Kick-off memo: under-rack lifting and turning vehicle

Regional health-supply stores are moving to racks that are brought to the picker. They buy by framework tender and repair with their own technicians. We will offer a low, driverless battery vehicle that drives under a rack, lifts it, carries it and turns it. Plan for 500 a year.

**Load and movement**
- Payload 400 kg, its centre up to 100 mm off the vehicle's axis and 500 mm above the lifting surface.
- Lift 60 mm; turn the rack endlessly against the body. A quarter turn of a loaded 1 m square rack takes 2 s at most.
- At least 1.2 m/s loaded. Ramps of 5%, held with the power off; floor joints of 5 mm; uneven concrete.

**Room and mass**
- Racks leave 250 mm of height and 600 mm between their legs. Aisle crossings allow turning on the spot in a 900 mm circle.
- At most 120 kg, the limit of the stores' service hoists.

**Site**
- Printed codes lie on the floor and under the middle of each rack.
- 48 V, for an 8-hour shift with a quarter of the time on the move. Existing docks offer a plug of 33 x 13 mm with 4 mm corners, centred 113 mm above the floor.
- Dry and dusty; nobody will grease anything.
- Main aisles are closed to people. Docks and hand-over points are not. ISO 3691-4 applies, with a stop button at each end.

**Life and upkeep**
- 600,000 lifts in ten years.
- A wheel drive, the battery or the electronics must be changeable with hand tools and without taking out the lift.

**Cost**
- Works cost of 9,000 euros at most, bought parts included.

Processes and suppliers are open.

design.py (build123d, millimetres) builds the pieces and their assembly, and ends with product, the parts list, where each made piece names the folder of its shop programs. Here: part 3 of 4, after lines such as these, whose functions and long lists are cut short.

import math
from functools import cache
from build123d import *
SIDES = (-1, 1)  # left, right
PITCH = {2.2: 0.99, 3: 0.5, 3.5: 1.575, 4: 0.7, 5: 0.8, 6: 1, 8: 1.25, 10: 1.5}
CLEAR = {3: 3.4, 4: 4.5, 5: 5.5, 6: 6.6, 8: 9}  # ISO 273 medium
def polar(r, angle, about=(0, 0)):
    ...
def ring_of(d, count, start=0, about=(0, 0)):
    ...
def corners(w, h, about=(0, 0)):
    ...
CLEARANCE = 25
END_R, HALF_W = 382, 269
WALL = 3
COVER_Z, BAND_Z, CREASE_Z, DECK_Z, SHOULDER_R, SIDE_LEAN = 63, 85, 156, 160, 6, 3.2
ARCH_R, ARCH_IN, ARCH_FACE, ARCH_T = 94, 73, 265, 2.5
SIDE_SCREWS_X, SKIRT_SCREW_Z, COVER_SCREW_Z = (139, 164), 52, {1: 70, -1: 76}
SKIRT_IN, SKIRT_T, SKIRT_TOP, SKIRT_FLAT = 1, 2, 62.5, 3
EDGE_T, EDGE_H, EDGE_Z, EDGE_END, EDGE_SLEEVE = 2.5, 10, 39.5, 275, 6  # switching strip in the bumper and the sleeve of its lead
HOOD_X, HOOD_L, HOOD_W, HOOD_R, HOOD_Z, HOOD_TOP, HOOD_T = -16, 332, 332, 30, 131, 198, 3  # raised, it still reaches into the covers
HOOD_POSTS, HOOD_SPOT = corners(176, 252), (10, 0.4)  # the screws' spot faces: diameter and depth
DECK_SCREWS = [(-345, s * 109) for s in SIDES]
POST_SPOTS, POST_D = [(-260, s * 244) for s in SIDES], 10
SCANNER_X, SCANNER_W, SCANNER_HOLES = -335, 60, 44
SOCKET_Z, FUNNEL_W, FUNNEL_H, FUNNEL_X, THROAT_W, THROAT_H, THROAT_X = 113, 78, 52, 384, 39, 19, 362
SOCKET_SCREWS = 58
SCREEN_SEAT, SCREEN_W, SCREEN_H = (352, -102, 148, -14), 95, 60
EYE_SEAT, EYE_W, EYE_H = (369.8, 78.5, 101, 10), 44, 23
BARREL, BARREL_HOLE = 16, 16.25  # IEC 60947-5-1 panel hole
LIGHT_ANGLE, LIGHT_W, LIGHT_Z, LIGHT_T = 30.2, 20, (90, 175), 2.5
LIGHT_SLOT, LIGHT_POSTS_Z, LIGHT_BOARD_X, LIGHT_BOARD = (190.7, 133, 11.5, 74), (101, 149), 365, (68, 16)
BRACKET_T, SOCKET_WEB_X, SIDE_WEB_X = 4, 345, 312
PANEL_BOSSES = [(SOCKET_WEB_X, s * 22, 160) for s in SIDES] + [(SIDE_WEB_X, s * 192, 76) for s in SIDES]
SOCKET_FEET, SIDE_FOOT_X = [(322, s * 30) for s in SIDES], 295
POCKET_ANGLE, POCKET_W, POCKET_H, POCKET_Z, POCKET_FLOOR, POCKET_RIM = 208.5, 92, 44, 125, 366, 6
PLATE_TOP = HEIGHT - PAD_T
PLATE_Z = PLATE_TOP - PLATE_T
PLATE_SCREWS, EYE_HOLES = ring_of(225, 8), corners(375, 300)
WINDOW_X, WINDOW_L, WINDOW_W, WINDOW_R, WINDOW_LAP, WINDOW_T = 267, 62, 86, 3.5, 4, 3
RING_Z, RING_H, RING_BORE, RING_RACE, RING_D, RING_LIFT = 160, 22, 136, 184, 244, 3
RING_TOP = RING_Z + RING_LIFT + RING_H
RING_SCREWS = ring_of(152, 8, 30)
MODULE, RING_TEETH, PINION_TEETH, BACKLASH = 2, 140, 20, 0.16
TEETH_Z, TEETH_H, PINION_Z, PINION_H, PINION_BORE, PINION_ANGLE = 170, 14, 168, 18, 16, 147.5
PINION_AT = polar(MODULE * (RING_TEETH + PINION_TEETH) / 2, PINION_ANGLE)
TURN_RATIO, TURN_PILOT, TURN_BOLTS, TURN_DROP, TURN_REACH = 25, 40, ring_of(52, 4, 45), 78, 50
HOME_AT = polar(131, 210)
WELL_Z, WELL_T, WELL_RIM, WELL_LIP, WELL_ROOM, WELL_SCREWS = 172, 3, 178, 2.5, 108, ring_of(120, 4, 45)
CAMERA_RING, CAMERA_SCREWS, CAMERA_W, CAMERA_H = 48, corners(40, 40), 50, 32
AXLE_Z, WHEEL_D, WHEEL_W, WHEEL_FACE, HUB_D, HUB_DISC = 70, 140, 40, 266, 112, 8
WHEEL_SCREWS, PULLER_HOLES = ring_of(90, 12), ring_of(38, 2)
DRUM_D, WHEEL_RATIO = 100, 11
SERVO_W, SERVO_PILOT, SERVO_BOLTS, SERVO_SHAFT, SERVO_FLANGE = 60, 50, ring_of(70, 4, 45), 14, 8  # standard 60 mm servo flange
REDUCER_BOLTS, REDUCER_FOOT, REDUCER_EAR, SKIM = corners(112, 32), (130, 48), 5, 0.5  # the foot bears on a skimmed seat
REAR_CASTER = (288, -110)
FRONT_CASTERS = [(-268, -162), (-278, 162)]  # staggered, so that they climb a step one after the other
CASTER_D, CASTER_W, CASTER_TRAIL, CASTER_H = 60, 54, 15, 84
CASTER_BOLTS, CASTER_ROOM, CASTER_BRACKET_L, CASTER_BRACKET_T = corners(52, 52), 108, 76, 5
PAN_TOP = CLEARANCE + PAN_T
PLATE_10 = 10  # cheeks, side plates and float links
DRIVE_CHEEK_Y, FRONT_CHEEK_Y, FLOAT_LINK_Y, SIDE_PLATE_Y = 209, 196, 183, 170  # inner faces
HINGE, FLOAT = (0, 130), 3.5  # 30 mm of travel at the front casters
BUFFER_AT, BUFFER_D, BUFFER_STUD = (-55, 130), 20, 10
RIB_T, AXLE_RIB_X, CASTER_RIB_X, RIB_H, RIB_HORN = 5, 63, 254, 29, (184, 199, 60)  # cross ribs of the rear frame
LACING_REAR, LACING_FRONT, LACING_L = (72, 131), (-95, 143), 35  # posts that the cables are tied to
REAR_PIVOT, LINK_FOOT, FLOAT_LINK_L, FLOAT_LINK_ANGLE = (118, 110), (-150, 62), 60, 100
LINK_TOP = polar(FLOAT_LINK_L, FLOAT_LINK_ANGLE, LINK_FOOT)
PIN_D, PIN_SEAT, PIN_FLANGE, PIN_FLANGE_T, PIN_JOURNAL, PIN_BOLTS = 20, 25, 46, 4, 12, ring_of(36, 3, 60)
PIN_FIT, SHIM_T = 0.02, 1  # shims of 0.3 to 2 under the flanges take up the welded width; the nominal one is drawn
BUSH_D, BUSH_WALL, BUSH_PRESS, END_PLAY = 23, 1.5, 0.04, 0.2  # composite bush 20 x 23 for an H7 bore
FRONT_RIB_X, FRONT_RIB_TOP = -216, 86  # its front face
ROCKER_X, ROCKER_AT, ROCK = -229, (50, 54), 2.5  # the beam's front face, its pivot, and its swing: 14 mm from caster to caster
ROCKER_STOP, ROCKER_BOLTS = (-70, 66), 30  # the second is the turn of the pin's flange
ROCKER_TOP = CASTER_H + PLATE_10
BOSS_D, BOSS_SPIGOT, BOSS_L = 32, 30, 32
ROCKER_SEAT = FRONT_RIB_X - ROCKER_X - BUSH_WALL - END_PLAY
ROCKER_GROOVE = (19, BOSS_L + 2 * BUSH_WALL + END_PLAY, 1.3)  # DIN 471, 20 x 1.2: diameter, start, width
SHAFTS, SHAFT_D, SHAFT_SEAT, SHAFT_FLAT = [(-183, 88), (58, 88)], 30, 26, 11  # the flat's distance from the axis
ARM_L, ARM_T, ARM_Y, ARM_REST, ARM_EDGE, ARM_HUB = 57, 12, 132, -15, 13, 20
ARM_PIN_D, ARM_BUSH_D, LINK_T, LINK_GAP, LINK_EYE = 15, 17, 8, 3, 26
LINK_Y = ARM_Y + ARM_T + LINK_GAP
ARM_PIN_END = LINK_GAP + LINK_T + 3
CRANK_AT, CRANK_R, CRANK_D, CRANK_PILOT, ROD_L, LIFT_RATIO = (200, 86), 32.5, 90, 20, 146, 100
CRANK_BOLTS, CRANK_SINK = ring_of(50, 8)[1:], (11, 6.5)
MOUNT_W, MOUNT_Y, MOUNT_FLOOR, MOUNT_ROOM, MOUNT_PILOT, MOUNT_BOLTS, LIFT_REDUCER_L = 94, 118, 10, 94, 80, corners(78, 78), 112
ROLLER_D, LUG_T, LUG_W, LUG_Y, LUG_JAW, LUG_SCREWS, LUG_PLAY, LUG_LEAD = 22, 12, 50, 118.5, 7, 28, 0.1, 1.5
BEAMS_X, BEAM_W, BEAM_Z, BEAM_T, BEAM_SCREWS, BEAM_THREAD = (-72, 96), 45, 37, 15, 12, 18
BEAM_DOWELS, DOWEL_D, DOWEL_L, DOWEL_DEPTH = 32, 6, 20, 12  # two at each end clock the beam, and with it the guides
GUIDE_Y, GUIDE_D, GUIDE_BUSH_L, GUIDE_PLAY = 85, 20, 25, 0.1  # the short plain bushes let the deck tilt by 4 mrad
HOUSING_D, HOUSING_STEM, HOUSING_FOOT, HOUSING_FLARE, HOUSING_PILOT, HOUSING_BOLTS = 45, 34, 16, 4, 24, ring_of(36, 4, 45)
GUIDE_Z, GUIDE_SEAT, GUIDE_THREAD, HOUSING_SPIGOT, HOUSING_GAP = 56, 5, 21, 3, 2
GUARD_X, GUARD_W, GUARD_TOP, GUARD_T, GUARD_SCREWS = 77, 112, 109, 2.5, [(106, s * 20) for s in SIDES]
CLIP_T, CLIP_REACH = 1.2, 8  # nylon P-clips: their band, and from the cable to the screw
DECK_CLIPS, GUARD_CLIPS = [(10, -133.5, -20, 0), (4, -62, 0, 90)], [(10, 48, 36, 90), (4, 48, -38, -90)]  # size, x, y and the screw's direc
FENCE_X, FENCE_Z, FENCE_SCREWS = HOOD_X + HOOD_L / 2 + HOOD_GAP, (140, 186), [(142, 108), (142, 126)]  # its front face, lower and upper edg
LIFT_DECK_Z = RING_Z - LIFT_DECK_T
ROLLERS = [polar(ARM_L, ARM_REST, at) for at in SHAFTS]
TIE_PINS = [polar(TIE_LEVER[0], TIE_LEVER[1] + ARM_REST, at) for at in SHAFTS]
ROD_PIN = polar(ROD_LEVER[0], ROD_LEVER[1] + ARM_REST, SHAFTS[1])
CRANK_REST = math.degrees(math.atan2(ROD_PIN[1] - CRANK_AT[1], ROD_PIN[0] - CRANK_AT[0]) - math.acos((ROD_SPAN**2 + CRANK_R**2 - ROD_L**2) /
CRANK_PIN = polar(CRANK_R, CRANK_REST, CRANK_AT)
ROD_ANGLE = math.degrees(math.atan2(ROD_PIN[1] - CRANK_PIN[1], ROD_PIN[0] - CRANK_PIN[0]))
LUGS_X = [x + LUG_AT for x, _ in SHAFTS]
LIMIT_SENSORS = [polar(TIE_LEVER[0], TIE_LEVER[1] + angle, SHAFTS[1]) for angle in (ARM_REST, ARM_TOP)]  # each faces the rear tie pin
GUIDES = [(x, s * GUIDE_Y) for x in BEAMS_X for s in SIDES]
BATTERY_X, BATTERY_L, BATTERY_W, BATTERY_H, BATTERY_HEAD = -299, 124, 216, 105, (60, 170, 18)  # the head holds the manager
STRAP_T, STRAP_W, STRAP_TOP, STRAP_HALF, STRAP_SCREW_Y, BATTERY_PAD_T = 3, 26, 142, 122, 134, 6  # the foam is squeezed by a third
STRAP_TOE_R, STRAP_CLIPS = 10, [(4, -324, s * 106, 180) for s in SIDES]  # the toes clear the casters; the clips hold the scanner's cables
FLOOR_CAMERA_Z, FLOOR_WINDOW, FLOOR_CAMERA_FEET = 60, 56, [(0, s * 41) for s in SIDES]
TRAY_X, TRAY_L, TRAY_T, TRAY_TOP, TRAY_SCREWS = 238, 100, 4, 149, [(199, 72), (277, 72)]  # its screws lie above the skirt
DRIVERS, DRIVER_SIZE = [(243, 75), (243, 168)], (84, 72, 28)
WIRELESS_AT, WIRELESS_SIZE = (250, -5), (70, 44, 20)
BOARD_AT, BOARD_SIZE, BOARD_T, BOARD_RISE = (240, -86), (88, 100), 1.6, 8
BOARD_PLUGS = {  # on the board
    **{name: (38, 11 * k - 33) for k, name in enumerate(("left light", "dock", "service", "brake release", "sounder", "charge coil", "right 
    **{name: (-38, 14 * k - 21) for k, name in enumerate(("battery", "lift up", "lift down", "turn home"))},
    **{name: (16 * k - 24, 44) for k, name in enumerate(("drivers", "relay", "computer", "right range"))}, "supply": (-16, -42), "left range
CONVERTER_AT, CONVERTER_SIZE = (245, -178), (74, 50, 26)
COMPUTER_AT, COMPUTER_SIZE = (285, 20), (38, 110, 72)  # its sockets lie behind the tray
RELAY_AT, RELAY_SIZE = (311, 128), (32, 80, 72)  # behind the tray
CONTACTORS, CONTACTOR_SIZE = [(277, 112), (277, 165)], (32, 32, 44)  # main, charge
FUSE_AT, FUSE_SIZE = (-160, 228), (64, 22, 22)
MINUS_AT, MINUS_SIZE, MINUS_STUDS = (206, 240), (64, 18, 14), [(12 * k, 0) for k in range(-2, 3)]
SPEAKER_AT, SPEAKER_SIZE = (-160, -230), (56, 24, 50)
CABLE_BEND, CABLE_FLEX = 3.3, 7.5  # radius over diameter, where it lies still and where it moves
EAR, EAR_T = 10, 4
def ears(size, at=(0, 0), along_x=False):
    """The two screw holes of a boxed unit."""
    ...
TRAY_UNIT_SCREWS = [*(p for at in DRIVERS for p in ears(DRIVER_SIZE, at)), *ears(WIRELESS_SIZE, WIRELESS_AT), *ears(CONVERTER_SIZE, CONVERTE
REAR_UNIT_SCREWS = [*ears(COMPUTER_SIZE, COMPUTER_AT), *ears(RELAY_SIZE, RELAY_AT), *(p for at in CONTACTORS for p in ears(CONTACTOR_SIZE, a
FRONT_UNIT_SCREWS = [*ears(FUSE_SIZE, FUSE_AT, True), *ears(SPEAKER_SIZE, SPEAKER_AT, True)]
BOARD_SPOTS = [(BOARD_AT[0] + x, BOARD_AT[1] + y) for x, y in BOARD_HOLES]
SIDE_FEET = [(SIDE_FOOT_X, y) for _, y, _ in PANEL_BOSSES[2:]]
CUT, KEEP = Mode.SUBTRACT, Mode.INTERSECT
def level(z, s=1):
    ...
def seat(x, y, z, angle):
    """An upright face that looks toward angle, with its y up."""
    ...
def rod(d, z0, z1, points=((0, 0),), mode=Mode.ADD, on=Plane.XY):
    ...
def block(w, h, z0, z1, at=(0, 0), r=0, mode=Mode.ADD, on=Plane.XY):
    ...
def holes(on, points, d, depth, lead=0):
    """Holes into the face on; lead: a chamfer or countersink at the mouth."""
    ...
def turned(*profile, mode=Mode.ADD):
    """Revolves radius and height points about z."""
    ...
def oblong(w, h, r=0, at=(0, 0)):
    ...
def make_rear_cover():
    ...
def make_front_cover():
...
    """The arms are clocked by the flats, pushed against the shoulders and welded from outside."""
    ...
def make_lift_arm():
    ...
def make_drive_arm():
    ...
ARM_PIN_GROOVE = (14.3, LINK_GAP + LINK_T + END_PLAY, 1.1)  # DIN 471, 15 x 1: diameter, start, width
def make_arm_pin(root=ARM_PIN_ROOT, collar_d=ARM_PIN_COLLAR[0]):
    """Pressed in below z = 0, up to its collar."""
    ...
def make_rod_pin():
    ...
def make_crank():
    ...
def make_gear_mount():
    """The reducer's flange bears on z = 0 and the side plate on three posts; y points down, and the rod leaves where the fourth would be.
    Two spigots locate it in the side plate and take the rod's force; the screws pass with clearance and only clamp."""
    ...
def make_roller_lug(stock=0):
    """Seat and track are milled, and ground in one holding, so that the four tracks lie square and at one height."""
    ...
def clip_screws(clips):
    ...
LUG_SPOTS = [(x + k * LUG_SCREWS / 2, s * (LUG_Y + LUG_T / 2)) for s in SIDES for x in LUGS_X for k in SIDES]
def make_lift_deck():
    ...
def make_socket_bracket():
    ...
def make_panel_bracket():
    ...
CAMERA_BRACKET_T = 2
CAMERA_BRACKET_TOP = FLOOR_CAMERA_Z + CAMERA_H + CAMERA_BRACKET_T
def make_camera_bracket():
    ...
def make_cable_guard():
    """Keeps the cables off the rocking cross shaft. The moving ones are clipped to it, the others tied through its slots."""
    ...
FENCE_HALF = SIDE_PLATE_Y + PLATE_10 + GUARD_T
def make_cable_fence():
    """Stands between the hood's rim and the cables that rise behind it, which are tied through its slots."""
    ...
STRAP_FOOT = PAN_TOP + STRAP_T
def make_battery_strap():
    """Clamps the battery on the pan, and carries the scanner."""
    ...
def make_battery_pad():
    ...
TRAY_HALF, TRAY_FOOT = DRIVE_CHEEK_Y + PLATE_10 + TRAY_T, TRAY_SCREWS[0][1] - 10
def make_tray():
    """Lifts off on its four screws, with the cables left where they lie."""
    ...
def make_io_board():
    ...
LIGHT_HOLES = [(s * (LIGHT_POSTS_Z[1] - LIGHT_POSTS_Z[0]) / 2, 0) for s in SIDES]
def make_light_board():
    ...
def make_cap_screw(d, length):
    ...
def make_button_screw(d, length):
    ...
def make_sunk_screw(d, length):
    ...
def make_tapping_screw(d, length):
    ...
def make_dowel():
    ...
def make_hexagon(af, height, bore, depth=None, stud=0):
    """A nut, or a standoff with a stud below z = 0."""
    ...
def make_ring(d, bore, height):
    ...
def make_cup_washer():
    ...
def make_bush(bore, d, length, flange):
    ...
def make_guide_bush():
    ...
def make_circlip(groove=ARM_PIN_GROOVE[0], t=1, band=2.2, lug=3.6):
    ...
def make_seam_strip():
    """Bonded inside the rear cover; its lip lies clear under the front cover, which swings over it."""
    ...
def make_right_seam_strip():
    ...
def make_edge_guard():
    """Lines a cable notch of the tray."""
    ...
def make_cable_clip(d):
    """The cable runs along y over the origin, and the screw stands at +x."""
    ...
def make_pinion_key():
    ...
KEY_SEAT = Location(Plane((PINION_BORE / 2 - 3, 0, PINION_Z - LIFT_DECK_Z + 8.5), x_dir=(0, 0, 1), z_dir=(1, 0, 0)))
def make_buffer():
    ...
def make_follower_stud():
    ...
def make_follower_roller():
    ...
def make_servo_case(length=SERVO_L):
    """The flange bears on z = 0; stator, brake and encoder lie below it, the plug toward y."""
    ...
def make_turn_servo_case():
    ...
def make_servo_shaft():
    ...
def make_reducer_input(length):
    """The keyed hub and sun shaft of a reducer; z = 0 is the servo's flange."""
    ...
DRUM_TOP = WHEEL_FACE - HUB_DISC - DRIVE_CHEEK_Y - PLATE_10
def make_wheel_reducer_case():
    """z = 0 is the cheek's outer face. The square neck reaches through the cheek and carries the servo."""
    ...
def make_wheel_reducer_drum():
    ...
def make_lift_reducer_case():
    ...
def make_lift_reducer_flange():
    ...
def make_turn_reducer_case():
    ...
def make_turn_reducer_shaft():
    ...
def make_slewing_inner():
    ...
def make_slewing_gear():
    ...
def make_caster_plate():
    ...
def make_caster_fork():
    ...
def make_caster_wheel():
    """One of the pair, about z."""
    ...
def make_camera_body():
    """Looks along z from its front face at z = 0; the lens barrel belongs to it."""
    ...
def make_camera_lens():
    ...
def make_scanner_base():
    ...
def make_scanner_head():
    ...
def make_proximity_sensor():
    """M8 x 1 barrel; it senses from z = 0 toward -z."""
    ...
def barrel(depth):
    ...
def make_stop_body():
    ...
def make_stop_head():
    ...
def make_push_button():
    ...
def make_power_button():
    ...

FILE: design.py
@cache
def make_sounder():
    with BuildPart() as sounder:
        barrel(22)
        turned((0, 0), (11, 0), (11, 3), (9.5, 3), (9.5, 13), (8, 13), (8, 12), (0, 12))
        holes(level(12), [(0, 0), *ring_of(11, 8)], 1.6, 3)
    return sounder.part


@cache
def make_range_sensor():
    eyes = ring_of(21.5, 2)
    with BuildPart() as sensor:
        barrel(16)
        with BuildSketch():
            SlotOverall(EYE_W, EYE_H)
        extrude(amount=4.5)
        chamfer(sensor.edges().group_by(Axis.Z)[-1], 0.8)
        rod(14, 3.5, 4.5, eyes, CUT)
        rod(12.6, 3.5, 4.5, eyes)
    return sensor.part


@cache
def make_screen():
    with BuildPart() as screen:
        block(SCREEN_W + 9, SCREEN_H + 7, -6, 0, r=2)
        block(70, 44, -12, -6, r=2)
    return screen.part


SOCKET_BACK = SOCKET_WEB_X - BRACKET_T - 4


@cache
def make_charging_socket():
    """Two power contacts with four signal contacts between them; z = 0 is the flange's seat. The mouth carries on the funnel's slope."""
    nose, pins, mouth = THROAT_X - 1 - SOCKET_WEB_X + BRACKET_T, ring_of(19, 2), 3
    room = lambda z, grown: level(z) * oblong(THROAT_W - 5 + 2 * grown, THROAT_H - 5 + 2 * grown, 4 - 1.6 * grown)
    with BuildPart() as socket:
        block(SOCKET_SCREWS + 12, 24, -4, 0, r=3)
        block(THROAT_W - 0.6, THROAT_H - 0.6, -14, nose, r=1)
        loft([room(nose - mouth - 8, 0), room(nose - mouth, 0), room(nose, 2)], ruled=True, mode=CUT)
        rod(11, nose - mouth - 8, nose - mouth - 1, pins)
        holes(level(nose - mouth), pins, 6, 14)
        rod(2.4, nose - mouth - 8, nose - mouth - 2, corners(3.6, 8))
        holes(level(0), ring_of(SOCKET_SCREWS, 2), 4, 4)
    return socket.part


@cache
def make_contact_strip():
    with BuildPart() as strip:
        add(edge_room())
        block(EDGE_SLEEVE, EDGE_SLEEVE, -8, 0, r=2, on=seat(END_R, 0, EDGE_Z, 0))
    return strip.part


@cache
def make_battery():
    with BuildPart() as battery:
        block(BATTERY_L, BATTERY_W, 0, BATTERY_H, r=6)
        rod(12.4, -3, 0, moved(BATTERY_FEET, (-BATTERY_X, 0)))
        (w, h, high), x = BATTERY_HEAD, (BATTERY_L - BATTERY_HEAD[0]) / 2
        block(w, h, BATTERY_H, BATTERY_H + high, (x, 0), 6)
        block(24, 16, BATTERY_H, BATTERY_H + 16, (x, h / 2 + 7), 2)  # power plug
        block(12, 12, BATTERY_H, BATTERY_H + 14, (x, -h / 2 - 5), 2)  # the manager's plug
    return battery.part


def boxed(size, along_x=False):
    """A case that stands on z = 0, with an ear at two ends."""
    w, h, height = size
    block(w, h, 0, height, r=2)
    block(*((w + 2 * EAR, min(h, 20)) if along_x else (min(w, 20), h + 2 * EAR)), 0, EAR_T, r=2)
    holes(level(EAR_T), ears(size, along_x=along_x), CLEAR[4], EAR_T)


def fins(size, count):
    w, h, height = size
    for k in range(count):
        block(w, 3, height - 5, height, (0, (k - (count - 1) / 2) * (h - 8) / count), mode=CUT)


@cache
def make_servo_driver():
    w, h, _ = DRIVER_SIZE
    with BuildPart() as driver:
        boxed(DRIVER_SIZE)
        fins(DRIVER_SIZE, 9)
        for s in SIDES:
            block(4, 24, 8, 21, (-w / 2 - 2, s * 18))  # motor plugs
        block(4, h - 8, 6, 21, (w / 2 + 2, 0))  # supply and bus
    return driver.part


@cache
def make_converter():
    with BuildPart() as converter:
        boxed(CONVERTER_SIZE)
        fins(CONVERTER_SIZE, 6)
        block(4, 36, 6, 18, (CONVERTER_SIZE[0] / 2 + 2, 0))
    return converter.part


@cache
def make_wireless_client():
    with BuildPart() as client:
        boxed(WIRELESS_SIZE)
        for s in SIDES:
            block(44, 7, WIRELESS_SIZE[2], WIRELESS_SIZE[2] + 8, (8, s * 14), 3)  # antennas
    return client.part


@cache
def make_computer():
    w, h, height = COMPUTER_SIZE
    with BuildPart() as computer:
        boxed(COMPUTER_SIZE)
        for k in range(8):
            block(4, h, 10 + 7 * k, 13 + 7 * k, (2 - w / 2, 0), mode=CUT)
        block(14, h - 8, height, height + 3, (11, 0))  # row of sockets
    return computer.part


@cache
def make_safety_relay():
    w, h, height = RELAY_SIZE
    with BuildPart() as relay:
        boxed(RELAY_SIZE)
        block(w - 8, h - 8, height, height + 3)
    return relay.part


@cache
def make_contactor():
    w, h, height = CONTACTOR_SIZE
    with BuildPart() as contactor:
        boxed((w, h, 12))
        rod(w, 12, height)
        rod(9, height, height + 6, ring_of(20, 2, 90))
        block(6, 10, height, height + 3, (-11, 0))  # coil plug
    return contactor.part


@cache
def make_fuse_holder():
    with BuildPart() as holder:
        boxed(FUSE_SIZE, True)
        rod(10, FUSE_SIZE[2], FUSE_SIZE[2] + 6, ring_of(44, 2))
    return holder.part


@cache
def make_minus_bar():
    with BuildPart() as bar:
        boxed(MINUS_SIZE, True)
        rod(8, MINUS_SIZE[2], MINUS_SIZE[2] + 6, MINUS_STUDS)
    return bar.part


@cache
def make_speaker():
    w, h, height = SPEAKER_SIZE
    with BuildPart() as speaker:
        boxed(SPEAKER_SIZE, True)
        holes(Plane.XZ.offset(h / 2), [(0, height / 2)], 20, 8, 8)
    return speaker.part


# ================================================================ places
X, Y, Z = (1, 0, 0), (0, 1, 0), (0, 0, 1)
ABOVE, BELOW, BEHIND, AHEAD, LEFT, RIGHT = Z, (0, 0, -1), X, (-1, 0, 0), (0, -1, 0), Y
DRIVE_CHEEK_OUT, FRONT_CHEEK_OUT, SIDE_PLATE_OUT, FLOAT_LINK_OUT = (y + PLATE_10 for y in (DRIVE_CHEEK_Y, FRONT_CHEEK_Y, SIDE_PLATE_Y, FLOAT_LINK_Y))
AXLE, CASTERS, ENDS = [(0, AXLE_Z)], [REAR_CASTER, *FRONT_CASTERS], [Rot(0, 0, 0), Rot(0, 0, 180)]
LIFT_SERVO_Y, TURN_SERVO_Y = MOUNT_Y - LIFT_REDUCER_L, PINION_AT[1] - TURN_REACH
TURN_SERVO_AT = (PINION_AT[0], LIFT_DECK_Z - TURN_DROP)
SENSOR_Y = ARM_Y + ARM_T + ARM_PIN_END + 1.5
PINION_TOP = PINION_Z + PINION_H
CONTROLS = [*control_seats(), Rot(0, 0, POCKET_ANGLE) * Location(seat(POCKET_FLOOR, 0, POCKET_Z, 0))]
LIGHTS = [Rot(0, 0, s * LIGHT_ANGLE) for s in SIDES]
LIGHT_SEAT = Location(Plane((LIGHT_BOARD_X - BOARD_T, 0, sum(LIGHT_POSTS_Z) / 2), x_dir=Z, z_dir=X))
CAMERAS = [Location(level(WELL_Z - WELL_T)), Location(level(FLOOR_CAMERA_Z, -1))]
SHAFT_PLACE = Pos(*PINION_AT, LIFT_DECK_Z) * Rot(0, 0, PINION_ANGLE + 180)


def on_level(z, points=((0, 0),), s=1):
    return [Location(Plane((x, y, z), x_dir=X, z_dir=(0, 0, s))) for x, y in points]


def on_sides(y, points, out=1, sides=SIDES, angle=0):
    """Places at x and z on both sides, left first, that look outward or inward."""
    c, n = polar(1, angle)
    return [Location(Plane((x, s * y, z), x_dir=(c, 0, n), z_dir=(0, s * out, 0))) for s in sides for x, z in points]


def upright(y, t, points=((0, 0),), angle=0, sides=SIDES):
    """Places for plates of thickness t that are drawn in x and z, with their inner faces at y."""
    return [on_sides(-(y + t) if s > 0 else y, [at], sides=(-1,), angle=angle)[0] for s in sides for at in points]


def on_web(x, points, angle=180):
    return [Location(seat(x, y, z, angle)) for y, z in points]


def each(places, piece):
    return [place * piece for place in places]


WHEEL_SERVOS = [Location(seat(0, s * DRIVE_CHEEK_Y, AXLE_Z, s * 90)) for s in SIDES]
LIFT_SERVO = Location(seat(CRANK_AT[0], LIFT_SERVO_Y, CRANK_AT[1], 90))
TURN_SERVO = Location(seat(TURN_SERVO_AT[0], TURN_SERVO_Y, TURN_SERVO_AT[1], 90))
ARMS = upright(ARM_Y, ARM_T, SHAFTS, ARM_REST)
ROCKER_PIN = on_web(ROCKER_X, [ROCKER_AT])[0] * Rot(0, 0, ROCKER_BOLTS)


def clip_places(clips, z, s=1):
    return [Pos(x, y) * Rot(0, 0, angle) * Location(level(z, s)) for _, x, y, angle in clips]


def link_pins(y, out=1):
    """Four for the tie links, then the rod's two."""
    return on_sides(y, TIE_PINS, out) + on_sides(y, [ROD_PIN, CRANK_PIN], out, (1,))


def pivots(shift=0, bolts=((0, 0),)):
    """On the faces that take pins: hinge, top and foot of the float links, and the rear pivot with its long pins."""
    faces = ((FRONT_CHEEK_Y, HINGE, -1), (FRONT_CHEEK_OUT, LINK_TOP, 1), (SIDE_PLATE_Y, LINK_FOOT, -1), (DRIVE_CHEEK_OUT, REAR_PIVOT, 1))
    return [place for y, at, out in faces for place in on_sides(y + out * shift, moved(bolts, at), out)]


def side_screws(y, heights):
    return [place for end in SIDES[::-1] for place in on_sides(y, [(end * x, heights[end]) for x in SIDE_SCREWS_X])]


# ================================================================ words for the product's lists
def copies(name, first=1, last=0):
    return [f"{name}-{k}" for k in range(first, max(first, last) + 1)]


def made(name, material, finish, folder=None, **more):
    return {name: {"folder": folder or name.lower().replace(" ", "_"), "material": material, "finish": finish, **more}}


def bought(name, sold_as, grams, material, finish, *threads):
    return {name: {"bought": sold_as, "grams": grams, "material": material, "finish": finish, **({"threads": [t for group in threads for t in group]} if threads else {})}}


def threads(d, z0, z1, points=((0, 0),), male=False, pitch=None, on=Plane.XY):
    spot = lambda at, z: [round(v, 3) for v in on.from_local_coords((*at, z))]
    return [{"male": male, "d": d, "pitch": pitch or PITCH[d], "from": spot(at, z0), "to": spot(at, z1)} for at in points]


def joined(how, firsts, seconds):
    """Pairs in turn; a short list of seconds serves as many firsts each."""
    return [[first, seconds[k * len(seconds) // len(firsts)], how] for k, first in enumerate(firsts)]


def joint(name, on, moves, at, axis=Y, kind="hinge", **more):
    return {"name": name, "type": kind, "on": on, "moves": moves, "at": list(at), "axis": list(axis), **more}


def spot(at, y):
    return [at[0], y, at[1]]


def put(names, way=ABOVE, travel=250):
    return {"put": names, "from": list(way), "travel": travel}


def both_sides(name, first, last, out=1, travel=60):
    """Two steps: the left half of these copies and the right half, each from outside or from inside."""
    names = copies(name, first, last)
    return [put(names[: len(names) // 2], (0, -out, 0), travel), put(names[len(names) // 2 :], (0, out, 0), travel)]


def group(name, steps, way=ABOVE, travel=250):
    return [{"group": name, "steps": steps}, put(["@" + name], way, travel)]


def flexing(*at):
    return (*at, CABLE_FLEX)


def cable(d, finish, *way):
    """A cable along straights from corner to corner, with round bends; a name says which body holds the points after it."""
    body, points, through = None, [], []
    for item in way:
        if isinstance(item, str):
            body = item
        else:
            points.append((body, Vector(item[:3]), (*item, CABLE_BEND)[3]))
    lines = [(b - a).normalized() for (_, a, _), (_, b, _) in zip(points, points[1:])]
    for (body, at, bend), before, after in zip(points, lines[:1] + lines, lines + lines[-1:]):
        reach = bend * d * math.tan(math.radians(before.get_angle(after)) / 2)
        for point, line in ((at - before * reach, before), (at + after * reach, after)):
            if not through or math.dist(through[-1][1], point) > 0.5:
                through.append([body, [round(v, 2) for v in point], [round(v, 4) for v in line]])
    return {"d": d, "finish": f"{finish} rubber", "through": through}


def plug(name):
    return (*moved([BOARD_PLUGS[name]], BOARD_AT)[0], TRAY_TOP + BOARD_RISE + BOARD_T)


def way_of(place, s=1):
    return [round(s * v, 4) for v in Plane(place).z_dir]


if __name__ == "__main__":
    assembly = Compound(children=[
        Pos() * make_rear_pan(),  # Rear pan-1
        Pos() * make_front_pan(),  # Front pan-1
        upright(DRIVE_CHEEK_Y, PLATE_10)[0] * make_drive_cheek(),  # Drive cheek-1
        upright(DRIVE_CHEEK_Y, PLATE_10)[1] * make_right_drive_cheek(),  # Right drive cheek-1
        *each(upright(FRONT_CHEEK_Y, PLATE_10), make_front_cheek()),  # Front cheek
        Pos(*REAR_CASTER, PAN_TOP) * make_caster_bracket(),  # Caster bracket-1
        Location(seat(FRONT_RIB_X, 0, 0, 0)) * make_front_rib(),  # Front rib-1
        on_web(FRONT_RIB_X, [ROCKER_AT], 0)[0] * make_rocker_boss(),  # Rocker boss-1
        Location(seat(ROCKER_X, 0, 0, 0)) * make_rocker_beam(),  # Rocker beam-1
        Pos(*FRONT_CASTERS[0], CASTER_H) * make_left_rocker_bracket(),  # Left rocker bracket-1
        Pos(*FRONT_CASTERS[1], CASTER_H) * make_right_rocker_bracket(),  # Right rocker bracket-1
        ROCKER_PIN * make_rocker_pin(),  # Rocker pin-1
        *[ROCKER_PIN * Pos(*at, PIN_FLANGE_T) * make_button_screw(5, 12) for at in PIN_BOLTS],  # Rocker screw
        ROCKER_PIN * Pos(0, 0, -ROCKER_SEAT - sum(ROCKER_GROOVE[1:]) + 0.05) * make_circlip(ROCKER_GROOVE[0], 1.2, 2.6, 4),  # Rocker circlip-1
        Location(seat(AXLE_RIB_X, 0, PAN_TOP, 0)) * make_axle_rib(),  # Axle rib-1
        Location(seat(CASTER_RIB_X, 0, PAN_TOP, 0)) * make_caster_rib(),  # Caster rib-1
        Location(seat(CASTER_RIB_X, 0, PAN_TOP, 0)) * make_caster_gusset(),  # Caster gusset-1
        *each(on_sides(DRIVE_CHEEK_OUT, [LACING_REAR], angle=30) + on_sides(FRONT_CHEEK_OUT, [LACING_FRONT], angle=30), make_hexagon(7, LACING_L, 4, 10, 8)),  # Lacing post
        *each(on_sides(DRIVE_CHEEK_Y, [HINGE], -1) + on_sides(FLOAT_LINK_OUT, [LINK_TOP]) + on_sides(FLOAT_LINK_Y, [LINK_FOOT], -1) + on_sides(SIDE_PLATE_OUT, [REAR_PIVOT]), make_bush(PIN_D, BUSH_D, 11.5, 30)),  # Pivot bush
        *each(on_web(FRONT_RIB_X, [ROCKER_AT]) + on_web(FRONT_RIB_X + BOSS_L, [ROCKER_AT], 0), make_bush(PIN_D, BUSH_D, 11.5, 30)),  # Pivot bush
        *each(pivots(), make_pin_shim()),  # Pin shim
        *each(pivots(SHIM_T)[:6], make_pivot_pin()),  # Pivot pin
        *each(pivots(SHIM_T)[6:], make_long_pivot_pin()),  # Long pivot pin
        *each(pivots(SHIM_T + PIN_FLANGE_T, PIN_BOLTS), make_cap_screw(5, 12)),  # Pin screw
        *each(on_sides(DRIVE_CHEEK_Y, [BUFFER_AT], -1) + on_web(FRONT_RIB_X, [ROCKER_STOP]), make_buffer()),  # Buffer
        *each(upright(FLOAT_LINK_Y, PLATE_10, [LINK_FOOT], FLOAT_LINK_ANGLE), make_float_link()),  # Float link

        *each(on_sides(DRIVE_CHEEK_OUT, AXLE), make_wheel_reducer_case()),  # Wheel reducer case
        *each(on_sides(DRIVE_CHEEK_OUT, AXLE), make_wheel_reducer_drum()),  # Wheel reducer drum
        *each(WHEEL_SERVOS, make_reducer_input(PLATE_10 + DRUM_TOP - 6)),  # Wheel reducer input
        *each(on_sides(DRIVE_CHEEK_OUT + REDUCER_EAR, moved(REDUCER_BOLTS, AXLE[0])), make_sunk_screw(6, 16)),  # Wheel reducer screw
        *each(WHEEL_SERVOS, make_servo_case()),  # Servo case
        *each(WHEEL_SERVOS, make_servo_shaft()),  # Servo shaft
        *each(on_sides(DRIVE_CHEEK_Y - SERVO_FLANGE, moved(SERVO_BOLTS, AXLE[0]), -1), make_cap_screw(5, 16)),  # Wheel servo screw
        *each(on_sides(WHEEL_FACE - WHEEL_W, AXLE), make_wheel_hub()),  # Wheel hub
        *each(on_sides(WHEEL_FACE - WHEEL_W, AXLE), make_tyre()),  # Tyre
        *each(on_sides(WHEEL_FACE - 4, moved(WHEEL_SCREWS, AXLE[0])), make_cap_screw(4, 12)),  # Wheel screw
        *[Location(seat(0, s * DRIVE_CHEEK_OUT, AXLE_Z, s * 90)) * make_wheel_arch() for s in SIDES],  # Wheel arch
        *each(on_sides(DRIVE_CHEEK_OUT + ARCH_T, moved(ARCH_SPOTS, AXLE[0])), make_button_screw(4, 10)),  # Arch screw
        *each(on_level(0, CASTERS), make_caster_plate()),  # Caster plate
        *each(on_level(0, CASTERS), make_caster_fork()),  # Caster fork
        *[Location(seat(x + CASTER_TRAIL, y, CASTER_D / 2, s * 90)) * make_caster_wheel() for x, y in CASTERS for s in SIDES],  # Caster wheel
        *each(on_level(CASTER_H + CASTER_BRACKET_T, moved(CASTER_BOLTS, REAR_CASTER)), make_cap_screw(6, 12)),  # Caster screw

        *each(on_level(ROCKER_TOP, [p for at in FRONT_CASTERS for p in moved(CASTER_BOLTS, at)]), make_cap_screw(6, 16)),  # Front caster screw

        upright(SIDE_PLATE_Y, PLATE_10)[0] * make_side_plate(),  # Side plate-1
        upright(SIDE_PLATE_Y, PLATE_10)[1] * make_drive_side_plate(),  # Drive side plate-1
        *each(on_sides(SIDE_PLATE_Y, SHAFTS, -1), make_bush(PIN_D, BUSH_D, 11.5, 30)),  # Shaft bush
        *each(on_level(BEAM_Z, [(x, 0) for x in BEAMS_X]), make_cross_beam()),  # Cross beam
        *each(on_sides(SIDE_PLATE_OUT, BEAM_SPOTS), make_cap_screw(6, 25)),  # Beam screw
        *each(on_sides(SIDE_PLATE_Y - DOWEL_L / 2, DOWEL_SPOTS), make_dowel()),  # Beam dowel
        *each(on_level(BEAM_Z + BEAM_T, GUIDES), make_guide_housing()),  # Guide housing
        *each(on_level(BEAM_Z, [p for at in GUIDES for p in moved(HOUSING_BOLTS, at)], -1), make_sunk_screw(4, 25)),  # Housing screw
        *each(on_level(LIFT_DECK_Z - HOUSING_GAP - GUIDE_BUSH_L, GUIDES), make_guide_bush()),  # Linear bush
        Pos() * make_cable_guard(),  # Cable guard-1
        *each(on_level(BEAM_Z + BEAM_T + GUARD_T, GUARD_SCREWS), make_button_screw(4, 8)),  # Guard screw
        Pos() * make_cable_fence(),  # Cable fence-1
        *each(on_sides(FENCE_HALF, FENCE_SCREWS), make_button_screw(4, 10)),  # Fence screw
        *each(clip_places(DECK_CLIPS[:1], LIFT_DECK_Z, -1) + clip_places(GUARD_CLIPS[:1], GUARD_TOP), make_cable_clip(DECK_CLIPS[0][0])),  # Cable clip
        *each(clip_places(DECK_CLIPS[1:], LIFT_DECK_Z, -1) + clip_places(GUARD_CLIPS[1:], GUARD_TOP) + clip_places(STRAP_CLIPS, STRAP_TOP), make_cable_clip(DECK_CLIPS[1][0])),  # Lead clip
        *each(on_level(LIFT_DECK_Z - 2 * CLIP_T, clip_screws(DECK_CLIPS), -1), make_button_screw(4, 10)),  # Deck clip screw
        *each(on_level(GUARD_TOP + 2 * CLIP_T, clip_screws(GUARD_CLIPS)), make_button_screw(4, 6)),  # Guard clip screw
        *each(on_sides(0, SHAFTS, sides=(-1,), angle=ARM_REST), make_cross_shaft()),  # Cross shaft
        *each(ARMS[:3], make_lift_arm()),  # Lift arm
        ARMS[3] * make_drive_arm(),  # Drive arm-1
        *each(on_sides(ARM_Y, ROLLERS, -1), make_follower_stud()),  # Follower stud
        *each(on_sides(ARM_Y, ROLLERS, -1), make_follower_roller()),  # Follower roller
        *each(link_pins(ARM_Y + ARM_T)[:4], make_arm_pin()),  # Arm pin
        *each(link_pins(ARM_Y + ARM_T)[4:], make_rod_pin()),  # Rod pin
        *each(link_pins(ARM_Y, -1)[4:], make_sunk_screw(8, 16)),  # Rod pin screw
        *each(link_pins(LINK_Y, -1), make_bush(ARM_PIN_D, ARM_BUSH_D, 9, 23)),  # Link bush
        *each(link_pins(ARM_Y + ARM_T + ARM_PIN_GROOVE[1] + 0.05), make_circlip()),  # Circlip
        *each(upright(LINK_Y, LINK_T, TIE_PINS[:1]), make_tie_link()),  # Tie link
        upright(LINK_Y, LINK_T, [CRANK_PIN], ROD_ANGLE)[1] * make_lift_rod(),  # Lift rod-1
        on_sides(ARM_Y, [CRANK_AT], angle=CRANK_REST)[1] * make_crank(),  # Crank-1
        *[on_sides(ARM_Y + ARM_T - CRANK_SINK[1], [CRANK_AT], angle=CRANK_REST)[1] * Pos(*at) * make_cap_screw(6, 16) for at in CRANK_BOLTS],  # Crank screw
        on_sides(MOUNT_Y, [CRANK_AT])[1] * make_gear_mount(),  # Gear mount-1
        on_sides(MOUNT_Y, [CRANK_AT])[1] * make_lift_reducer_case(),  # Lift reducer case-1
        on_sides(MOUNT_Y, [CRANK_AT], angle=CRANK_REST)[1] * make_lift_reducer_flange(),  # Lift reducer flange-1
        LIFT_SERVO * make_servo_case(),  # Lift servo case-1
        LIFT_SERVO * make_servo_shaft(),  # Lift servo shaft-1
        LIFT_SERVO * make_reducer_input(LIFT_REDUCER_L - 25),  # Lift reducer input-1
        *each(on_sides(SIDE_PLATE_OUT, moved(MOUNT_LONG, CRANK_AT), sides=(1,)), make_cap_screw(8, 75)),  # Mount screw
        on_sides(MOUNT_Y + MOUNT_FLOOR, moved([MOUNT_SHORT], CRANK_AT))[1] * make_cap_screw(8, 20),  # Short mount screw-1
        *[servo * Pos(*at, -SERVO_FLANGE) * Rot(180, 0, 0) * make_cap_screw(5, 16) for servo in (LIFT_SERVO, TURN_SERVO) for at in SERVO_BOLTS],  # Servo screw
        *each(on_sides(SENSOR_Y, LIMIT_SENSORS, sides=(-1,)) + on_level(TEETH_Z - 1.5, [HOME_AT], -1), make_proximity_sensor()),  # Proximity sensor
        *each(on_sides(SIDE_PLATE_OUT, LIMIT_SENSORS, 1, (-1,)) + on_sides(SIDE_PLATE_Y, LIMIT_SENSORS, -1, (-1,)) + on_level(LIFT_DECK_Z, [HOME_AT], -1) + on_level(RING_Z, [HOME_AT]), make_hexagon(13, 4, 8)),  # Sensor nut

        Pos(0, 0, LIFT_DECK_Z) * make_lift_deck(),  # Lift deck-1
        *each(upright(LUG_Y, LUG_T, [(x, ROLLERS[0][1]) for x in LUGS_X]), make_roller_lug()),  # Roller lug
        *each(on_level(RING_Z, LUG_SPOTS), make_sunk_screw(6, 25)),  # Lug screw
        *each(on_level(GUIDE_Z, GUIDES), make_guide_post()),  # Guide post
        *each(on_level(RING_Z, GUIDES), make_sunk_screw(8, 25)),  # Guide screw
        Pos(*PINION_AT, LIFT_DECK_Z) * make_turn_reducer_case(),  # Turn reducer case-1
        SHAFT_PLACE * make_turn_reducer_shaft(),  # Turn reducer shaft-1
        TURN_SERVO * make_reducer_input(TURN_REACH - 11.5),  # Turn reducer input-1
        *each(on_level(RING_Z, moved(TURN_BOLTS, PINION_AT)), make_sunk_screw(5, 20)),  # Turn reducer screw
        TURN_SERVO * make_turn_servo_case(),  # Turn servo case-1
        TURN_SERVO * make_servo_shaft(),  # Turn servo shaft-1
        SHAFT_PLACE * KEY_SEAT * make_pinion_key(),  # Pinion key-1
        SHAFT_PLACE * Pos(0, 0, PINION_Z - LIFT_DECK_Z) * make_pinion(),  # Pinion-1
        SHAFT_PLACE * Pos(0, 0, PINION_TOP - LIFT_DECK_Z) * make_ring(20, 5.3, 1.2),  # Pinion washer-1
        SHAFT_PLACE * Pos(0, 0, PINION_TOP - LIFT_DECK_Z + 1.2) * make_button_screw(5, 12),  # Pinion screw-1
        Pos(0, 0, RING_Z) * make_slewing_inner(),  # Slewing inner ring-1
        Pos(0, 0, RING_Z) * make_slewing_gear(),  # Slewing gear ring-1
        *each(on_level(RING_Z + RING_H - 6.5, RING_SCREWS), make_cap_screw(6, 25)),  # Ring screw
        Pos(0, 0, RING_Z) * make_well(),  # Well-1
        *each(on_level(WELL_Z, WELL_SCREWS), make_button_screw(4, 20)),  # Well screw
        *each(on_level(RING_Z, HOOD_POSTS), make_hexagon(7, HOOD_TOP - HOOD_T - RING_Z, 4, 10, 8)),  # Hood standoff
        Pos() * make_hood(),  # Hood-1
        *each(on_level(HOOD_TOP - HOOD_SPOT[1], HOOD_POSTS), make_button_screw(4, 8)),  # Hood screw
        Pos(0, 0, RING_TOP) * make_neck(),  # Neck-1
        Pos(0, 0, PLATE_Z) * make_top_plate(),  # Top plate-1
        *each(on_level(PLATE_TOP, PLATE_SCREWS), make_sunk_screw(8, 50)),  # Plate screw
        Pos(WINDOW_X, 0, PLATE_TOP - WINDOW_T) * make_window(),  # Window-1
        Pos(0, 0, PLATE_TOP) * make_pad(),  # Pad-1
        *each(on_level(PLATE_TOP, PLATE_SCREWS + EYE_HOLES), make_cap()),  # Cap

        *each(CAMERAS, make_camera_body()),  # Camera body
        *each(CAMERAS, make_camera_lens()),  # Camera lens
        *each(CAMERAS, make_ring(38, 23, WELL_T + 0.5)),  # Camera light
        *each(CAMERAS, make_ring(CAMERA_RING, 38, WELL_T + 0.5)),  # Camera bezel
        *each(on_level(WELL_Z, CAMERA_SCREWS) + on_level(CAMERA_BRACKET_TOP, CAMERA_SCREWS), make_button_screw(3, 8)),  # Camera screw
        Pos() * make_belly_plate(),  # Belly plate-1
        *each(on_level(CLEARANCE, BELLY_SCREWS, -1), make_sunk_screw(5, 12)),  # Belly screw
        Pos() * make_camera_bracket(),  # Camera bracket-1
        *each(on_level(PAN_TOP + CAMERA_BRACKET_T, FLOOR_CAMERA_FEET), make_button_screw(4, 6)),  # Camera bracket screw
        Pos(BATTERY_X, 0, PAN_TOP) * make_battery(),  # Battery-1
        Pos() * make_battery_strap(),  # Battery strap-1
        Pos(SCANNER_X, 0, PAN_TOP + BATTERY_H) * make_battery_pad(),  # Battery pad-1
        *each(on_level(STRAP_FOOT, STRAP_SCREWS), make_cap_screw(5, 8)),  # Strap screw
        *each(on_level(STRAP_TOP + 2 * CLIP_T, clip_screws(STRAP_CLIPS)), make_button_screw(4, 6)),  # Strap clip screw
        Pos(SCANNER_X, 0, STRAP_TOP) * make_scanner_base(),  # Scanner base-1
        Pos(SCANNER_X, 0, STRAP_TOP) * make_scanner_head(),  # Scanner head-1
        *each(on_level(STRAP_TOP - STRAP_T, corners(SCANNER_HOLES, SCANNER_HOLES, (SCANNER_X, 0)), -1), make_button_screw(3, 8)),  # Scanner screw
        Pos(*FUSE_AT, PAN_TOP) * make_fuse_holder(),  # Main fuse-1
        Pos(*MINUS_AT, PAN_TOP) * make_minus_bar(),  # Minus bar-1
        Pos(*SPEAKER_AT, PAN_TOP) * make_speaker(),  # Speaker-1
        Pos(*COMPUTER_AT, PAN_TOP) * make_computer(),  # Computer-1
        Pos(*RELAY_AT, PAN_TOP) * make_safety_relay(),  # Safety relay-1
        *each(on_level(PAN_TOP, CONTACTORS), make_contactor()),  # Contactor
        *each(on_level(PAN_TOP + EAR_T, REAR_UNIT_SCREWS + FRONT_UNIT_SCREWS), make_button_screw(4, 8)),  # Unit screw
        Pos() * make_tray(),  # Tray-1
        *each(on_sides(TRAY_HALF, TRAY_SCREWS), make_cap_screw(5, 12)),  # Tray screw
        *[Location(seat(TRAY_X, s * TRAY_HALF, 0, s * 90)) * make_edge_guard() for s in SIDES],  # Edge guard
        *each(on_level(TRAY_TOP, DRIVERS), make_servo_driver()),  # Servo driver
        Pos(*WIRELESS_AT, TRAY_TOP) * make_wireless_client(),  # Wireless client-1
        Pos(*CONVERTER_AT, TRAY_TOP) * make_converter(),  # Converter-1
        *each(on_level(TRAY_TOP + EAR_T, TRAY_UNIT_SCREWS), make_button_screw(4, 8)),  # Tray unit screw
        *each(on_level(TRAY_TOP, BOARD_SPOTS), make_hexagon(5.5, BOARD_RISE, 3, 6, TRAY_T)),  # Board standoff
        Pos(*BOARD_AT, TRAY_TOP + BOARD_RISE) * make_io_board(),  # IO board-1
        *each(on_level(TRAY_TOP + BOARD_RISE + BOARD_T, BOARD_SPOTS), make_button_screw(3, 6)),  # Board screw

        Pos() * make_socket_bracket(),  # Socket bracket-1
        *[Pos(0, y) * make_panel_bracket() for _, y in SIDE_FEET],  # Panel bracket
        *each(on_level(PAN_TOP + BRACKET_T, SOCKET_FEET + SIDE_FEET), make_cap_screw(4, 8)),  # Bracket screw
        on_web(SOCKET_WEB_X - BRACKET_T, [(0, SOCKET_Z)], 0)[0] * make_charging_socket(),  # Charging socket-1
        Pos() * make_funnel(),  # Funnel-1
        *each(on_web(SOCKET_BACK, [(s * SOCKET_SCREWS / 2, SOCKET_Z) for s in SIDES]), make_tapping_screw(3.5, 16)),  # Socket screw
        Pos() * make_rear_panel(),  # Rear panel-1
        *[on_web(x - BRACKET_T, [(y, z)])[0] * make_tapping_screw(3.5, 13) for x, y, z in PANEL_BOSSES],  # Panel screw
        Location(seat(*SCREEN_SEAT)) * make_screen(),  # Screen-1
        CONTROLS[0] * make_power_button(),  # Power button-1
        *each(CONTROLS[1:4], make_push_button()),  # Push button
        CONTROLS[4] * make_sounder(),  # Sounder-1
        *each([CONTROLS[5], CONTROLS[8]], make_stop_body()),  # Stop button
        *each([CONTROLS[5], CONTROLS[8]], make_stop_head()),  # Stop head
        *each(CONTROLS[6:8], make_range_sensor()),  # Range sensor
        *[place * Pos(0, 0, -WALL) * Rot(180, 0, 0) * make_hexagon(19, 2.5, BARREL) for place in CONTROLS],  # Panel nut
        *each(LIGHTS, make_light_lens()),  # Light lens
        *[light * LIGHT_SEAT * make_light_board() for light in LIGHTS],  # Light board
        *[light * LIGHT_SEAT * Pos(*at) * Rot(180, 0, 0) * make_tapping_screw(2.2, 6.5) for light in LIGHTS for at in LIGHT_HOLES],  # Light screw
        *each(ENDS, make_skirt()),  # Skirt
        *each(ENDS, make_contact_strip()),  # Contact strip
        *each(ENDS, make_bumper()),  # Bumper
        *each(side_screws(HALF_W - SKIRT_IN, dict.fromkeys(SIDES, SKIRT_SCREW_Z)), make_button_screw(4, 6)),  # Skirt screw
        Pos() * make_rear_cover(),  # Rear cover-1
        Pos() * make_seam_strip(),  # Seam strip-1
        Pos() * make_right_seam_strip(),  # Right seam strip-1
        Pos() * make_front_cover(),  # Front cover-1
        Rot(0, 0, POCKET_ANGLE) * make_stop_pocket(),  # Stop pocket-1
        *each(side_screws(HALF_W, COVER_SCREW_Z), make_sunk_screw(4, 8)),  # Cover screw
        *each(on_level(PAN_TOP, POST_SPOTS), make_cover_post()),  # Cover post
        *each(on_level(CLEARANCE, POST_SPOTS, -1) + on_level(DECK_Z + 3, DECK_SCREWS), make_sunk_screw(4, 12)),  # Deck screw
        *each(on_level(DECK_Z, POST_SPOTS), make_button_screw(4, 10)),  # Post screw
        *each(on_level(STRAP_TOP, DECK_SCREWS), make_hexagon(7, DECK_Z - WALL - STRAP_TOP, 4)),  # Deck standoff
        *each(on_level(STRAP_TOP - STRAP_T, DECK_SCREWS, -1), make_button_screw(4, 8)),  # Standoff screw
        *each(on_level(DECK_Z, DECK_SCREWS), make_cup_washer()),  # Cup washer
    ])

    STEEL, PLATE_STEEL, ALLOY, PIN_STEEL, ALU = "mild steel S235", "structural steel S355", "alloy steel 42CrMo4", "hardened shaft steel", "aluminium 6061-T6"
    FRAME_PAINT, GREY, WHITE, AMBER = "#3a3c3f paint", "#5f6062", "#ececec plastic", "#e2a00f"
    SEAM_STRIP = ("self-adhesive lip seal 25 x 2.5, grey, cut to length", 5, "EPDM rubber", "#a8a9ab rubber")
    SERVO = "DC servo motor 48 V 600 W 1.91 Nm 3000 rpm, 60 mm flange, with 1.3 Nm holding brake and safety-rated sin/cos encoder"
    LIFT_SERVO_NAME = "DC servo motor 48 V 600 W 1.91 Nm 3000 rpm, 60 mm flange, with 2.2 Nm holding brake and absolute encoder"
    TURN_SERVO_NAME = "DC servo motor 48 V 400 W 1.27 Nm 3000 rpm, 60 mm flange, with 1.3 Nm holding brake and absolute encoder"
    WHEEL_REDUCER = f"planetary hub reducer {WHEEL_RATIO}:1, 60 Nm peak, 4 kN on its own bearings"
    LIFT_REDUCER = f"planetary reducer {LIFT_RATIO}:1, 90 mm, flange output on taper roller bearings for 6 kN and 250 Nm of tilt, 200 Nm"
    TURN_REDUCER = f"right-angle planetary reducer {TURN_RATIO}:1, 60 mm, 40 Nm"
    SLEWING_RING = f"crossed-roller slewing bearing {RING_BORE} x {MODULE * (RING_TEETH + 2)} x 25, outer gear module {MODULE}, {RING_TEETH} teeth, with a home mark"
    CASTER = "low twin-wheel swivel castor 60, trail 15, plate 68 x 68, polyurethane, 250 kg"
    FOLLOWER = "short-stud cam follower 22 x 12, stud M10 x 1 x 11.5, needle bearing, 5 kN static"
    CAMERA = "code-reading camera 24 V 3 W with ring light, Ethernet on a fixed lead"
    SCANNER = "obstacle and navigation lidar 60 x 60, 24 V 4 W, 270 degrees, switched zones to 3 m on two PNP outputs, 10 m of range data by Ethernet"
    STOP = "emergency stop button 16 mm, turn to release, 2 NC, 24 V 3 A"
    BUSH_METAL = ("mild steel strip with sintered bronze and PTFE lining", "tin-plated steel")
    LONG_STANDOFF = ("male-female hexagon standoff M4 x 35 + 8, 7 across flats, brass", 12, "brass", "brass", threads(4, -1, -8, male=True), threads(4, 35, 25))
    ON_BARREL = threads(BARREL, 0, -12, male=True, pitch=1)
    SCREWS = {  # those in metal, and the followers' studs, are set with a medium thread locker; those that hold ABS (covers, hood, arches, speaker) have a nylon patch instead
        "ISO4762 M4x12": ["Wheel screw"], "ISO4762 M4x8": ["Bracket screw"], "ISO4762 M5x8": ["Strap screw"], "ISO4762 M5x12": ["Pin screw", "Tray screw"], "ISO4762 M5x16": ["Servo screw", "Wheel servo screw"],
        "ISO4762 M6x12": ["Caster screw"], "ISO4762 M6x16": ["Crank screw", "Front caster screw"], "ISO4762 M6x25": ["Beam screw", "Ring screw"], "ISO4762 M8x20": ["Short mount screw"], "ISO4762 M8x75": ["Mount screw"],
        "ISO7380 M3x6": ["Board screw"], "ISO7380 M3x8": ["Camera screw", "Scanner screw"], "ISO7380 M4x6": ["Camera bracket screw", "Skirt screw", "Guard clip screw", "Strap clip screw"],
        "ISO7380 M4x8": ["Guard screw", "Hood screw", "Unit screw", "Tray unit screw", "Standoff screw"],
        "ISO7380 M4x10": ["Arch screw", "Post screw", "Deck clip screw", "Fence screw"], "ISO7380 M4x20": ["Well screw"], "ISO7380 M5x12": ["Pinion screw", "Rocker screw"],
        "ISO10642 M4x8": ["Cover screw"], "ISO10642 M4x12": ["Deck screw"], "ISO10642 M4x25": ["Housing screw"], "ISO10642 M5x12": ["Belly screw"], "ISO10642 M5x20": ["Turn reducer screw"],
        "ISO10642 M6x16": ["Wheel reducer screw"], "ISO10642 M6x25": ["Lug screw"], "ISO10642 M8x16": ["Rod pin screw"], "ISO10642 M8x25": ["Guide screw"], "ISO10642 M8x50": ["Plate screw"],
        "TAPPING 2.2x6.5": ["Light screw"], "TAPPING 3.5x13": ["Panel screw"], "TAPPING 3.5x16": ["Socket screw"],
    }
    IN_VIEW = ("Wheel screw", "Skirt screw", "Cover screw", "Deck screw", "Post screw", "Well screw", "Camera screw", "Ring screw")
    REAR, FRONT, BASE, DECK = "rear frame", "front frame", "lift base", "deck"
    HANDS = ("left", "right")
    RISER_X, LEAD_X, CLIPPED_Z = FENCE_X + GUARD_T + 4, FENCE_X + GUARD_T + 2, STRAP_TOP + CLIP_T + 2  # where cables lie on the fence and in the strap's clips
    CASTER_NAMES = [("rear caster", "rear frame"), ("left caster", "rocker"), ("right caster", "rocker")]
    SHAFT_NAMES = ("front shaft", "rear shaft")
    ROLLER_NAMES = [(f"{hand} {shaft[:-6]} roller", shaft, spot(at, s * (LUG_Y + LUG_T / 2))) for s, hand in zip(SIDES, HANDS) for shaft, at in zip(SHAFT_NAMES, ROLLERS)]

    def one(*names, k=1):
        return [f"{name}-{k}" for name in names]

    CHEEKS, ARM_NAMES = one("Drive cheek", "Right drive cheek"), [*copies("Lift arm", 1, 3), "Drive arm-1"]
    ROCKER_BRACKETS = one("Left rocker bracket", "Right rocker bracket")

    def shaft_steps(k):
        """A cross shaft is welded to its two arms and machined; then it gets its pins and rollers."""
        steps = [{"put": copies("Cross shaft", k)}, put([ARM_NAMES[k - 1]], LEFT, 70), put([ARM_NAMES[k + 1]], RIGHT, 70)]
        for n, out, inward in ((k, LEFT, RIGHT), (k + 2, RIGHT, LEFT)):
            steps += [put(copies("Arm pin", n), out, 30), put(one("Follower stud", "Follower roller", k=n), inward, 30)]
        return steps + (rod_pin_steps(1) if k == 2 else [])

    def rod_pin_steps(k):
        return [put(copies("Rod pin", k), RIGHT, 30), put(copies("Rod pin screw", k), LEFT, 30)]

    def pin_steps(name, first, shim, out):
        """A pair of pins, each with its shim, and their screws."""
        return [*(step for k, s in enumerate(SIDES) for step in group(f"pin {shim + k}", [{"put": copies(name, first + k)}, put(copies("Pin shim", shim + k), (0, -s * out, 0), 70)], (0, s * out, 0), 80)),
                *both_sides("Pin screw", 3 * shim - 2, 3 * shim + 3, out)]

    def bushed(name, piece, *bushes):
        return {"group": name, "steps": [{"put": [piece]}, *(put(names, way, 30) for names, way in bushes)]}

    def control_steps(k, names):
        return [put(names, way_of(CONTROLS[k]), 60), put(copies("Panel nut", k + 1), way_of(CONTROLS[k], -1), 30)]

    def bow(y):
        """From the front frame's lacing post over the hinge to the rear frame's."""
        return (-40, y, 150), (0, y, 168), REAR, (58, y, 138)

    def round_post(s, y, z):
        """Forward of the hood to a cover post, where it is tied, and on outside the front cheek."""
        x, side = POST_SPOTS[0][0], abs(POST_SPOTS[0][1]) - POST_D
        return (x, s * side, z), (FRONT_RIB_X, s * y, 150)

    def camera(k):
        return one("Camera body", "Camera lens", "Camera light", "Camera bezel", k=k)

    product = {
        "name": "Lifting and rotating warehouse AGV, 400 kg",
        "yearly": 500,
        "pieces": {
            **made("Rear pan", PLATE_STEEL, FRAME_PAINT), **made("Front pan", PLATE_STEEL, FRAME_PAINT), **made("Drive cheek", STEEL, FRAME_PAINT), **made("Front cheek", STEEL, FRAME_PAINT),
            **made("Right drive cheek", STEEL, FRAME_PAINT), **made("Front rib", PLATE_STEEL, FRAME_PAINT), **made("Rocker boss", PLATE_STEEL, FRAME_PAINT), **made("Rocker beam", PLATE_STEEL, FRAME_PAINT),
            **made("Left rocker bracket", PLATE_STEEL, FRAME_PAINT), **made("Right rocker bracket", PLATE_STEEL, FRAME_PAINT), **made("Rocker pin", ALLOY, "ground steel"),
            **made("Pin shim", "stainless steel 304", "stainless steel"), **made("Drive arm", PLATE_STEEL, "blackened steel"), **made("Rod pin", ALLOY, "ground steel"),
            **made("Caster bracket", STEEL, FRAME_PAINT), **made("Pivot pin", ALLOY, "ground steel"), **made("Long pivot pin", ALLOY, "ground steel"), **made("Float link", PLATE_STEEL, "zinc steel"),
            **made("Wheel hub", ALU, "#55565a aluminium"), **made("Tyre", "TPU", AMBER + " rubber"), **made("Wheel arch", "ABS", "black plastic"),
            **made("Side plate", PLATE_STEEL, "zinc steel"), **made("Drive side plate", PLATE_STEEL, "zinc steel"), **made("Cross beam", STEEL, "zinc steel"), **made("Guide housing", ALU, "aluminium"),
            **made("Guide post", PIN_STEEL, "ground steel"), **made("Cross shaft", PLATE_STEEL, "blackened steel"), **made("Lift arm", PLATE_STEEL, "blackened steel"), **made("Arm pin", ALLOY, "ground steel"),
            **made("Tie link", PLATE_STEEL, "zinc steel"), **made("Lift rod", PLATE_STEEL, "zinc steel"), **made("Crank", ALLOY, "blackened steel"), **made("Gear mount", ALU, "aluminium"),
            **made("Lift deck", ALU, "aluminium"), **made("Roller lug", "case-hardening steel 16MnCr5", "blackened steel"), **made("Pinion", "case-hardening steel 16MnCr5", "blackened steel"),
            **made("Well", ALU, "aluminium"), **made("Hood", "ABS", "black plastic"), **made("Neck", ALU, "#1d1d1f aluminium"), **made("Top plate", ALU, "aluminium"),
            **made("Window", "PC", "#dde1ea plastic"), **made("Pad", "rubber", "#434343 rubber"), **made("Cap", "rubber", "#a8a8a8 rubber"),
            **made("Camera bracket", "galvanised steel DX51D", "zinc steel"), **made("Battery strap", PLATE_STEEL, "zinc steel"), **made("Battery pad", "foam", "black rubber"),
            **made("Axle rib", STEEL, FRAME_PAINT), **made("Caster rib", STEEL, FRAME_PAINT), **made("Caster gusset", STEEL, FRAME_PAINT), **made("Belly plate", PLATE_STEEL, FRAME_PAINT),
            **made("Cable guard", "galvanised steel DX51D", "zinc steel"), **made("Cable fence", "galvanised steel DX51D", "zinc steel"),
            **made("Tray", PLATE_STEEL, "zinc steel"), **made("Socket bracket", "galvanised steel DX51D", "zinc steel"), **made("Panel bracket", "galvanised steel DX51D", "zinc steel"),
            **made("IO board", "FR4", "green plastic"), **made("Light board", "FR4", "green plastic"), **made("Funnel", "PA6", "#c4c41c plastic"), **made("Rear panel", "ABS", WHITE),
            **made("Light lens", "PC", AMBER + " plastic"), **made("Skirt", STEEL, GREY + " paint"), **made("Bumper", "rubber", GREY + " rubber"), **made("Rear cover", "ABS", WHITE),
            **made("Front cover", "ABS", WHITE), **made("Stop pocket", "ABS", WHITE), **made("Cover post", ALU, "aluminium"),
            **{name: {"bought": size, **({"finish": "stainless steel"} if name in IN_VIEW else {})} for size, names in SCREWS.items() for name in names},
            **bought("Pivot bush", "flanged composite bush 20 x 23 x 11.5, flange 30", 12, *BUSH_METAL),
            **bought("Shaft bush", "flanged composite bush 20 x 23 x 11.5, flange 30", 12, *BUSH_METAL),
            **bought("Link bush", "flanged composite bush 15 x 17 x 9, flange 23", 4.8, *BUSH_METAL),
            **bought("Linear bush", "polymer plain bush 20 x 23 x 25, dry running, bore E10 as pressed, 35 MPa", 3.8, "bearing polymer", "#d8c878 plastic"),
            **bought("Circlip", "shaft circlip DIN 471 15 x 1, groove 14.3 x 1.1", 0.7, "spring steel", "blackened spring steel"),
            **bought("Rocker circlip", "shaft circlip DIN 471 20 x 1.2, groove 19 x 1.3", 1.3, "spring steel", "blackened spring steel"),
            **bought("Cable clip", "nylon P-clip 10 mm, 10 wide, M4, black", 0.85, "PA6", "black plastic"), **bought("Lead clip", "nylon P-clip 4 mm, 10 wide, M4, black", 0.5, "PA6", "black plastic"),
            "Beam dowel": {"bought": f"ISO2338 {DOWEL_D}x{DOWEL_L}"},
            **bought("Edge guard", "self-adhesive edge protection strip for 4 mm sheet, cut to length", 3, "EPDM rubber", "black rubber"),
            **bought("Seam strip", *SEAM_STRIP), **bought("Right seam strip", *SEAM_STRIP),
            **bought("Pinion key", "parallel key DIN6885 A 5 x 5 x 16, steel C45", 2.9, "steel C45", "bright steel"),
            **bought("Pinion washer", "large or penny washer M5, 20 x 1.2, zinc steel", 2.8, "mild steel", "zinc steel"),
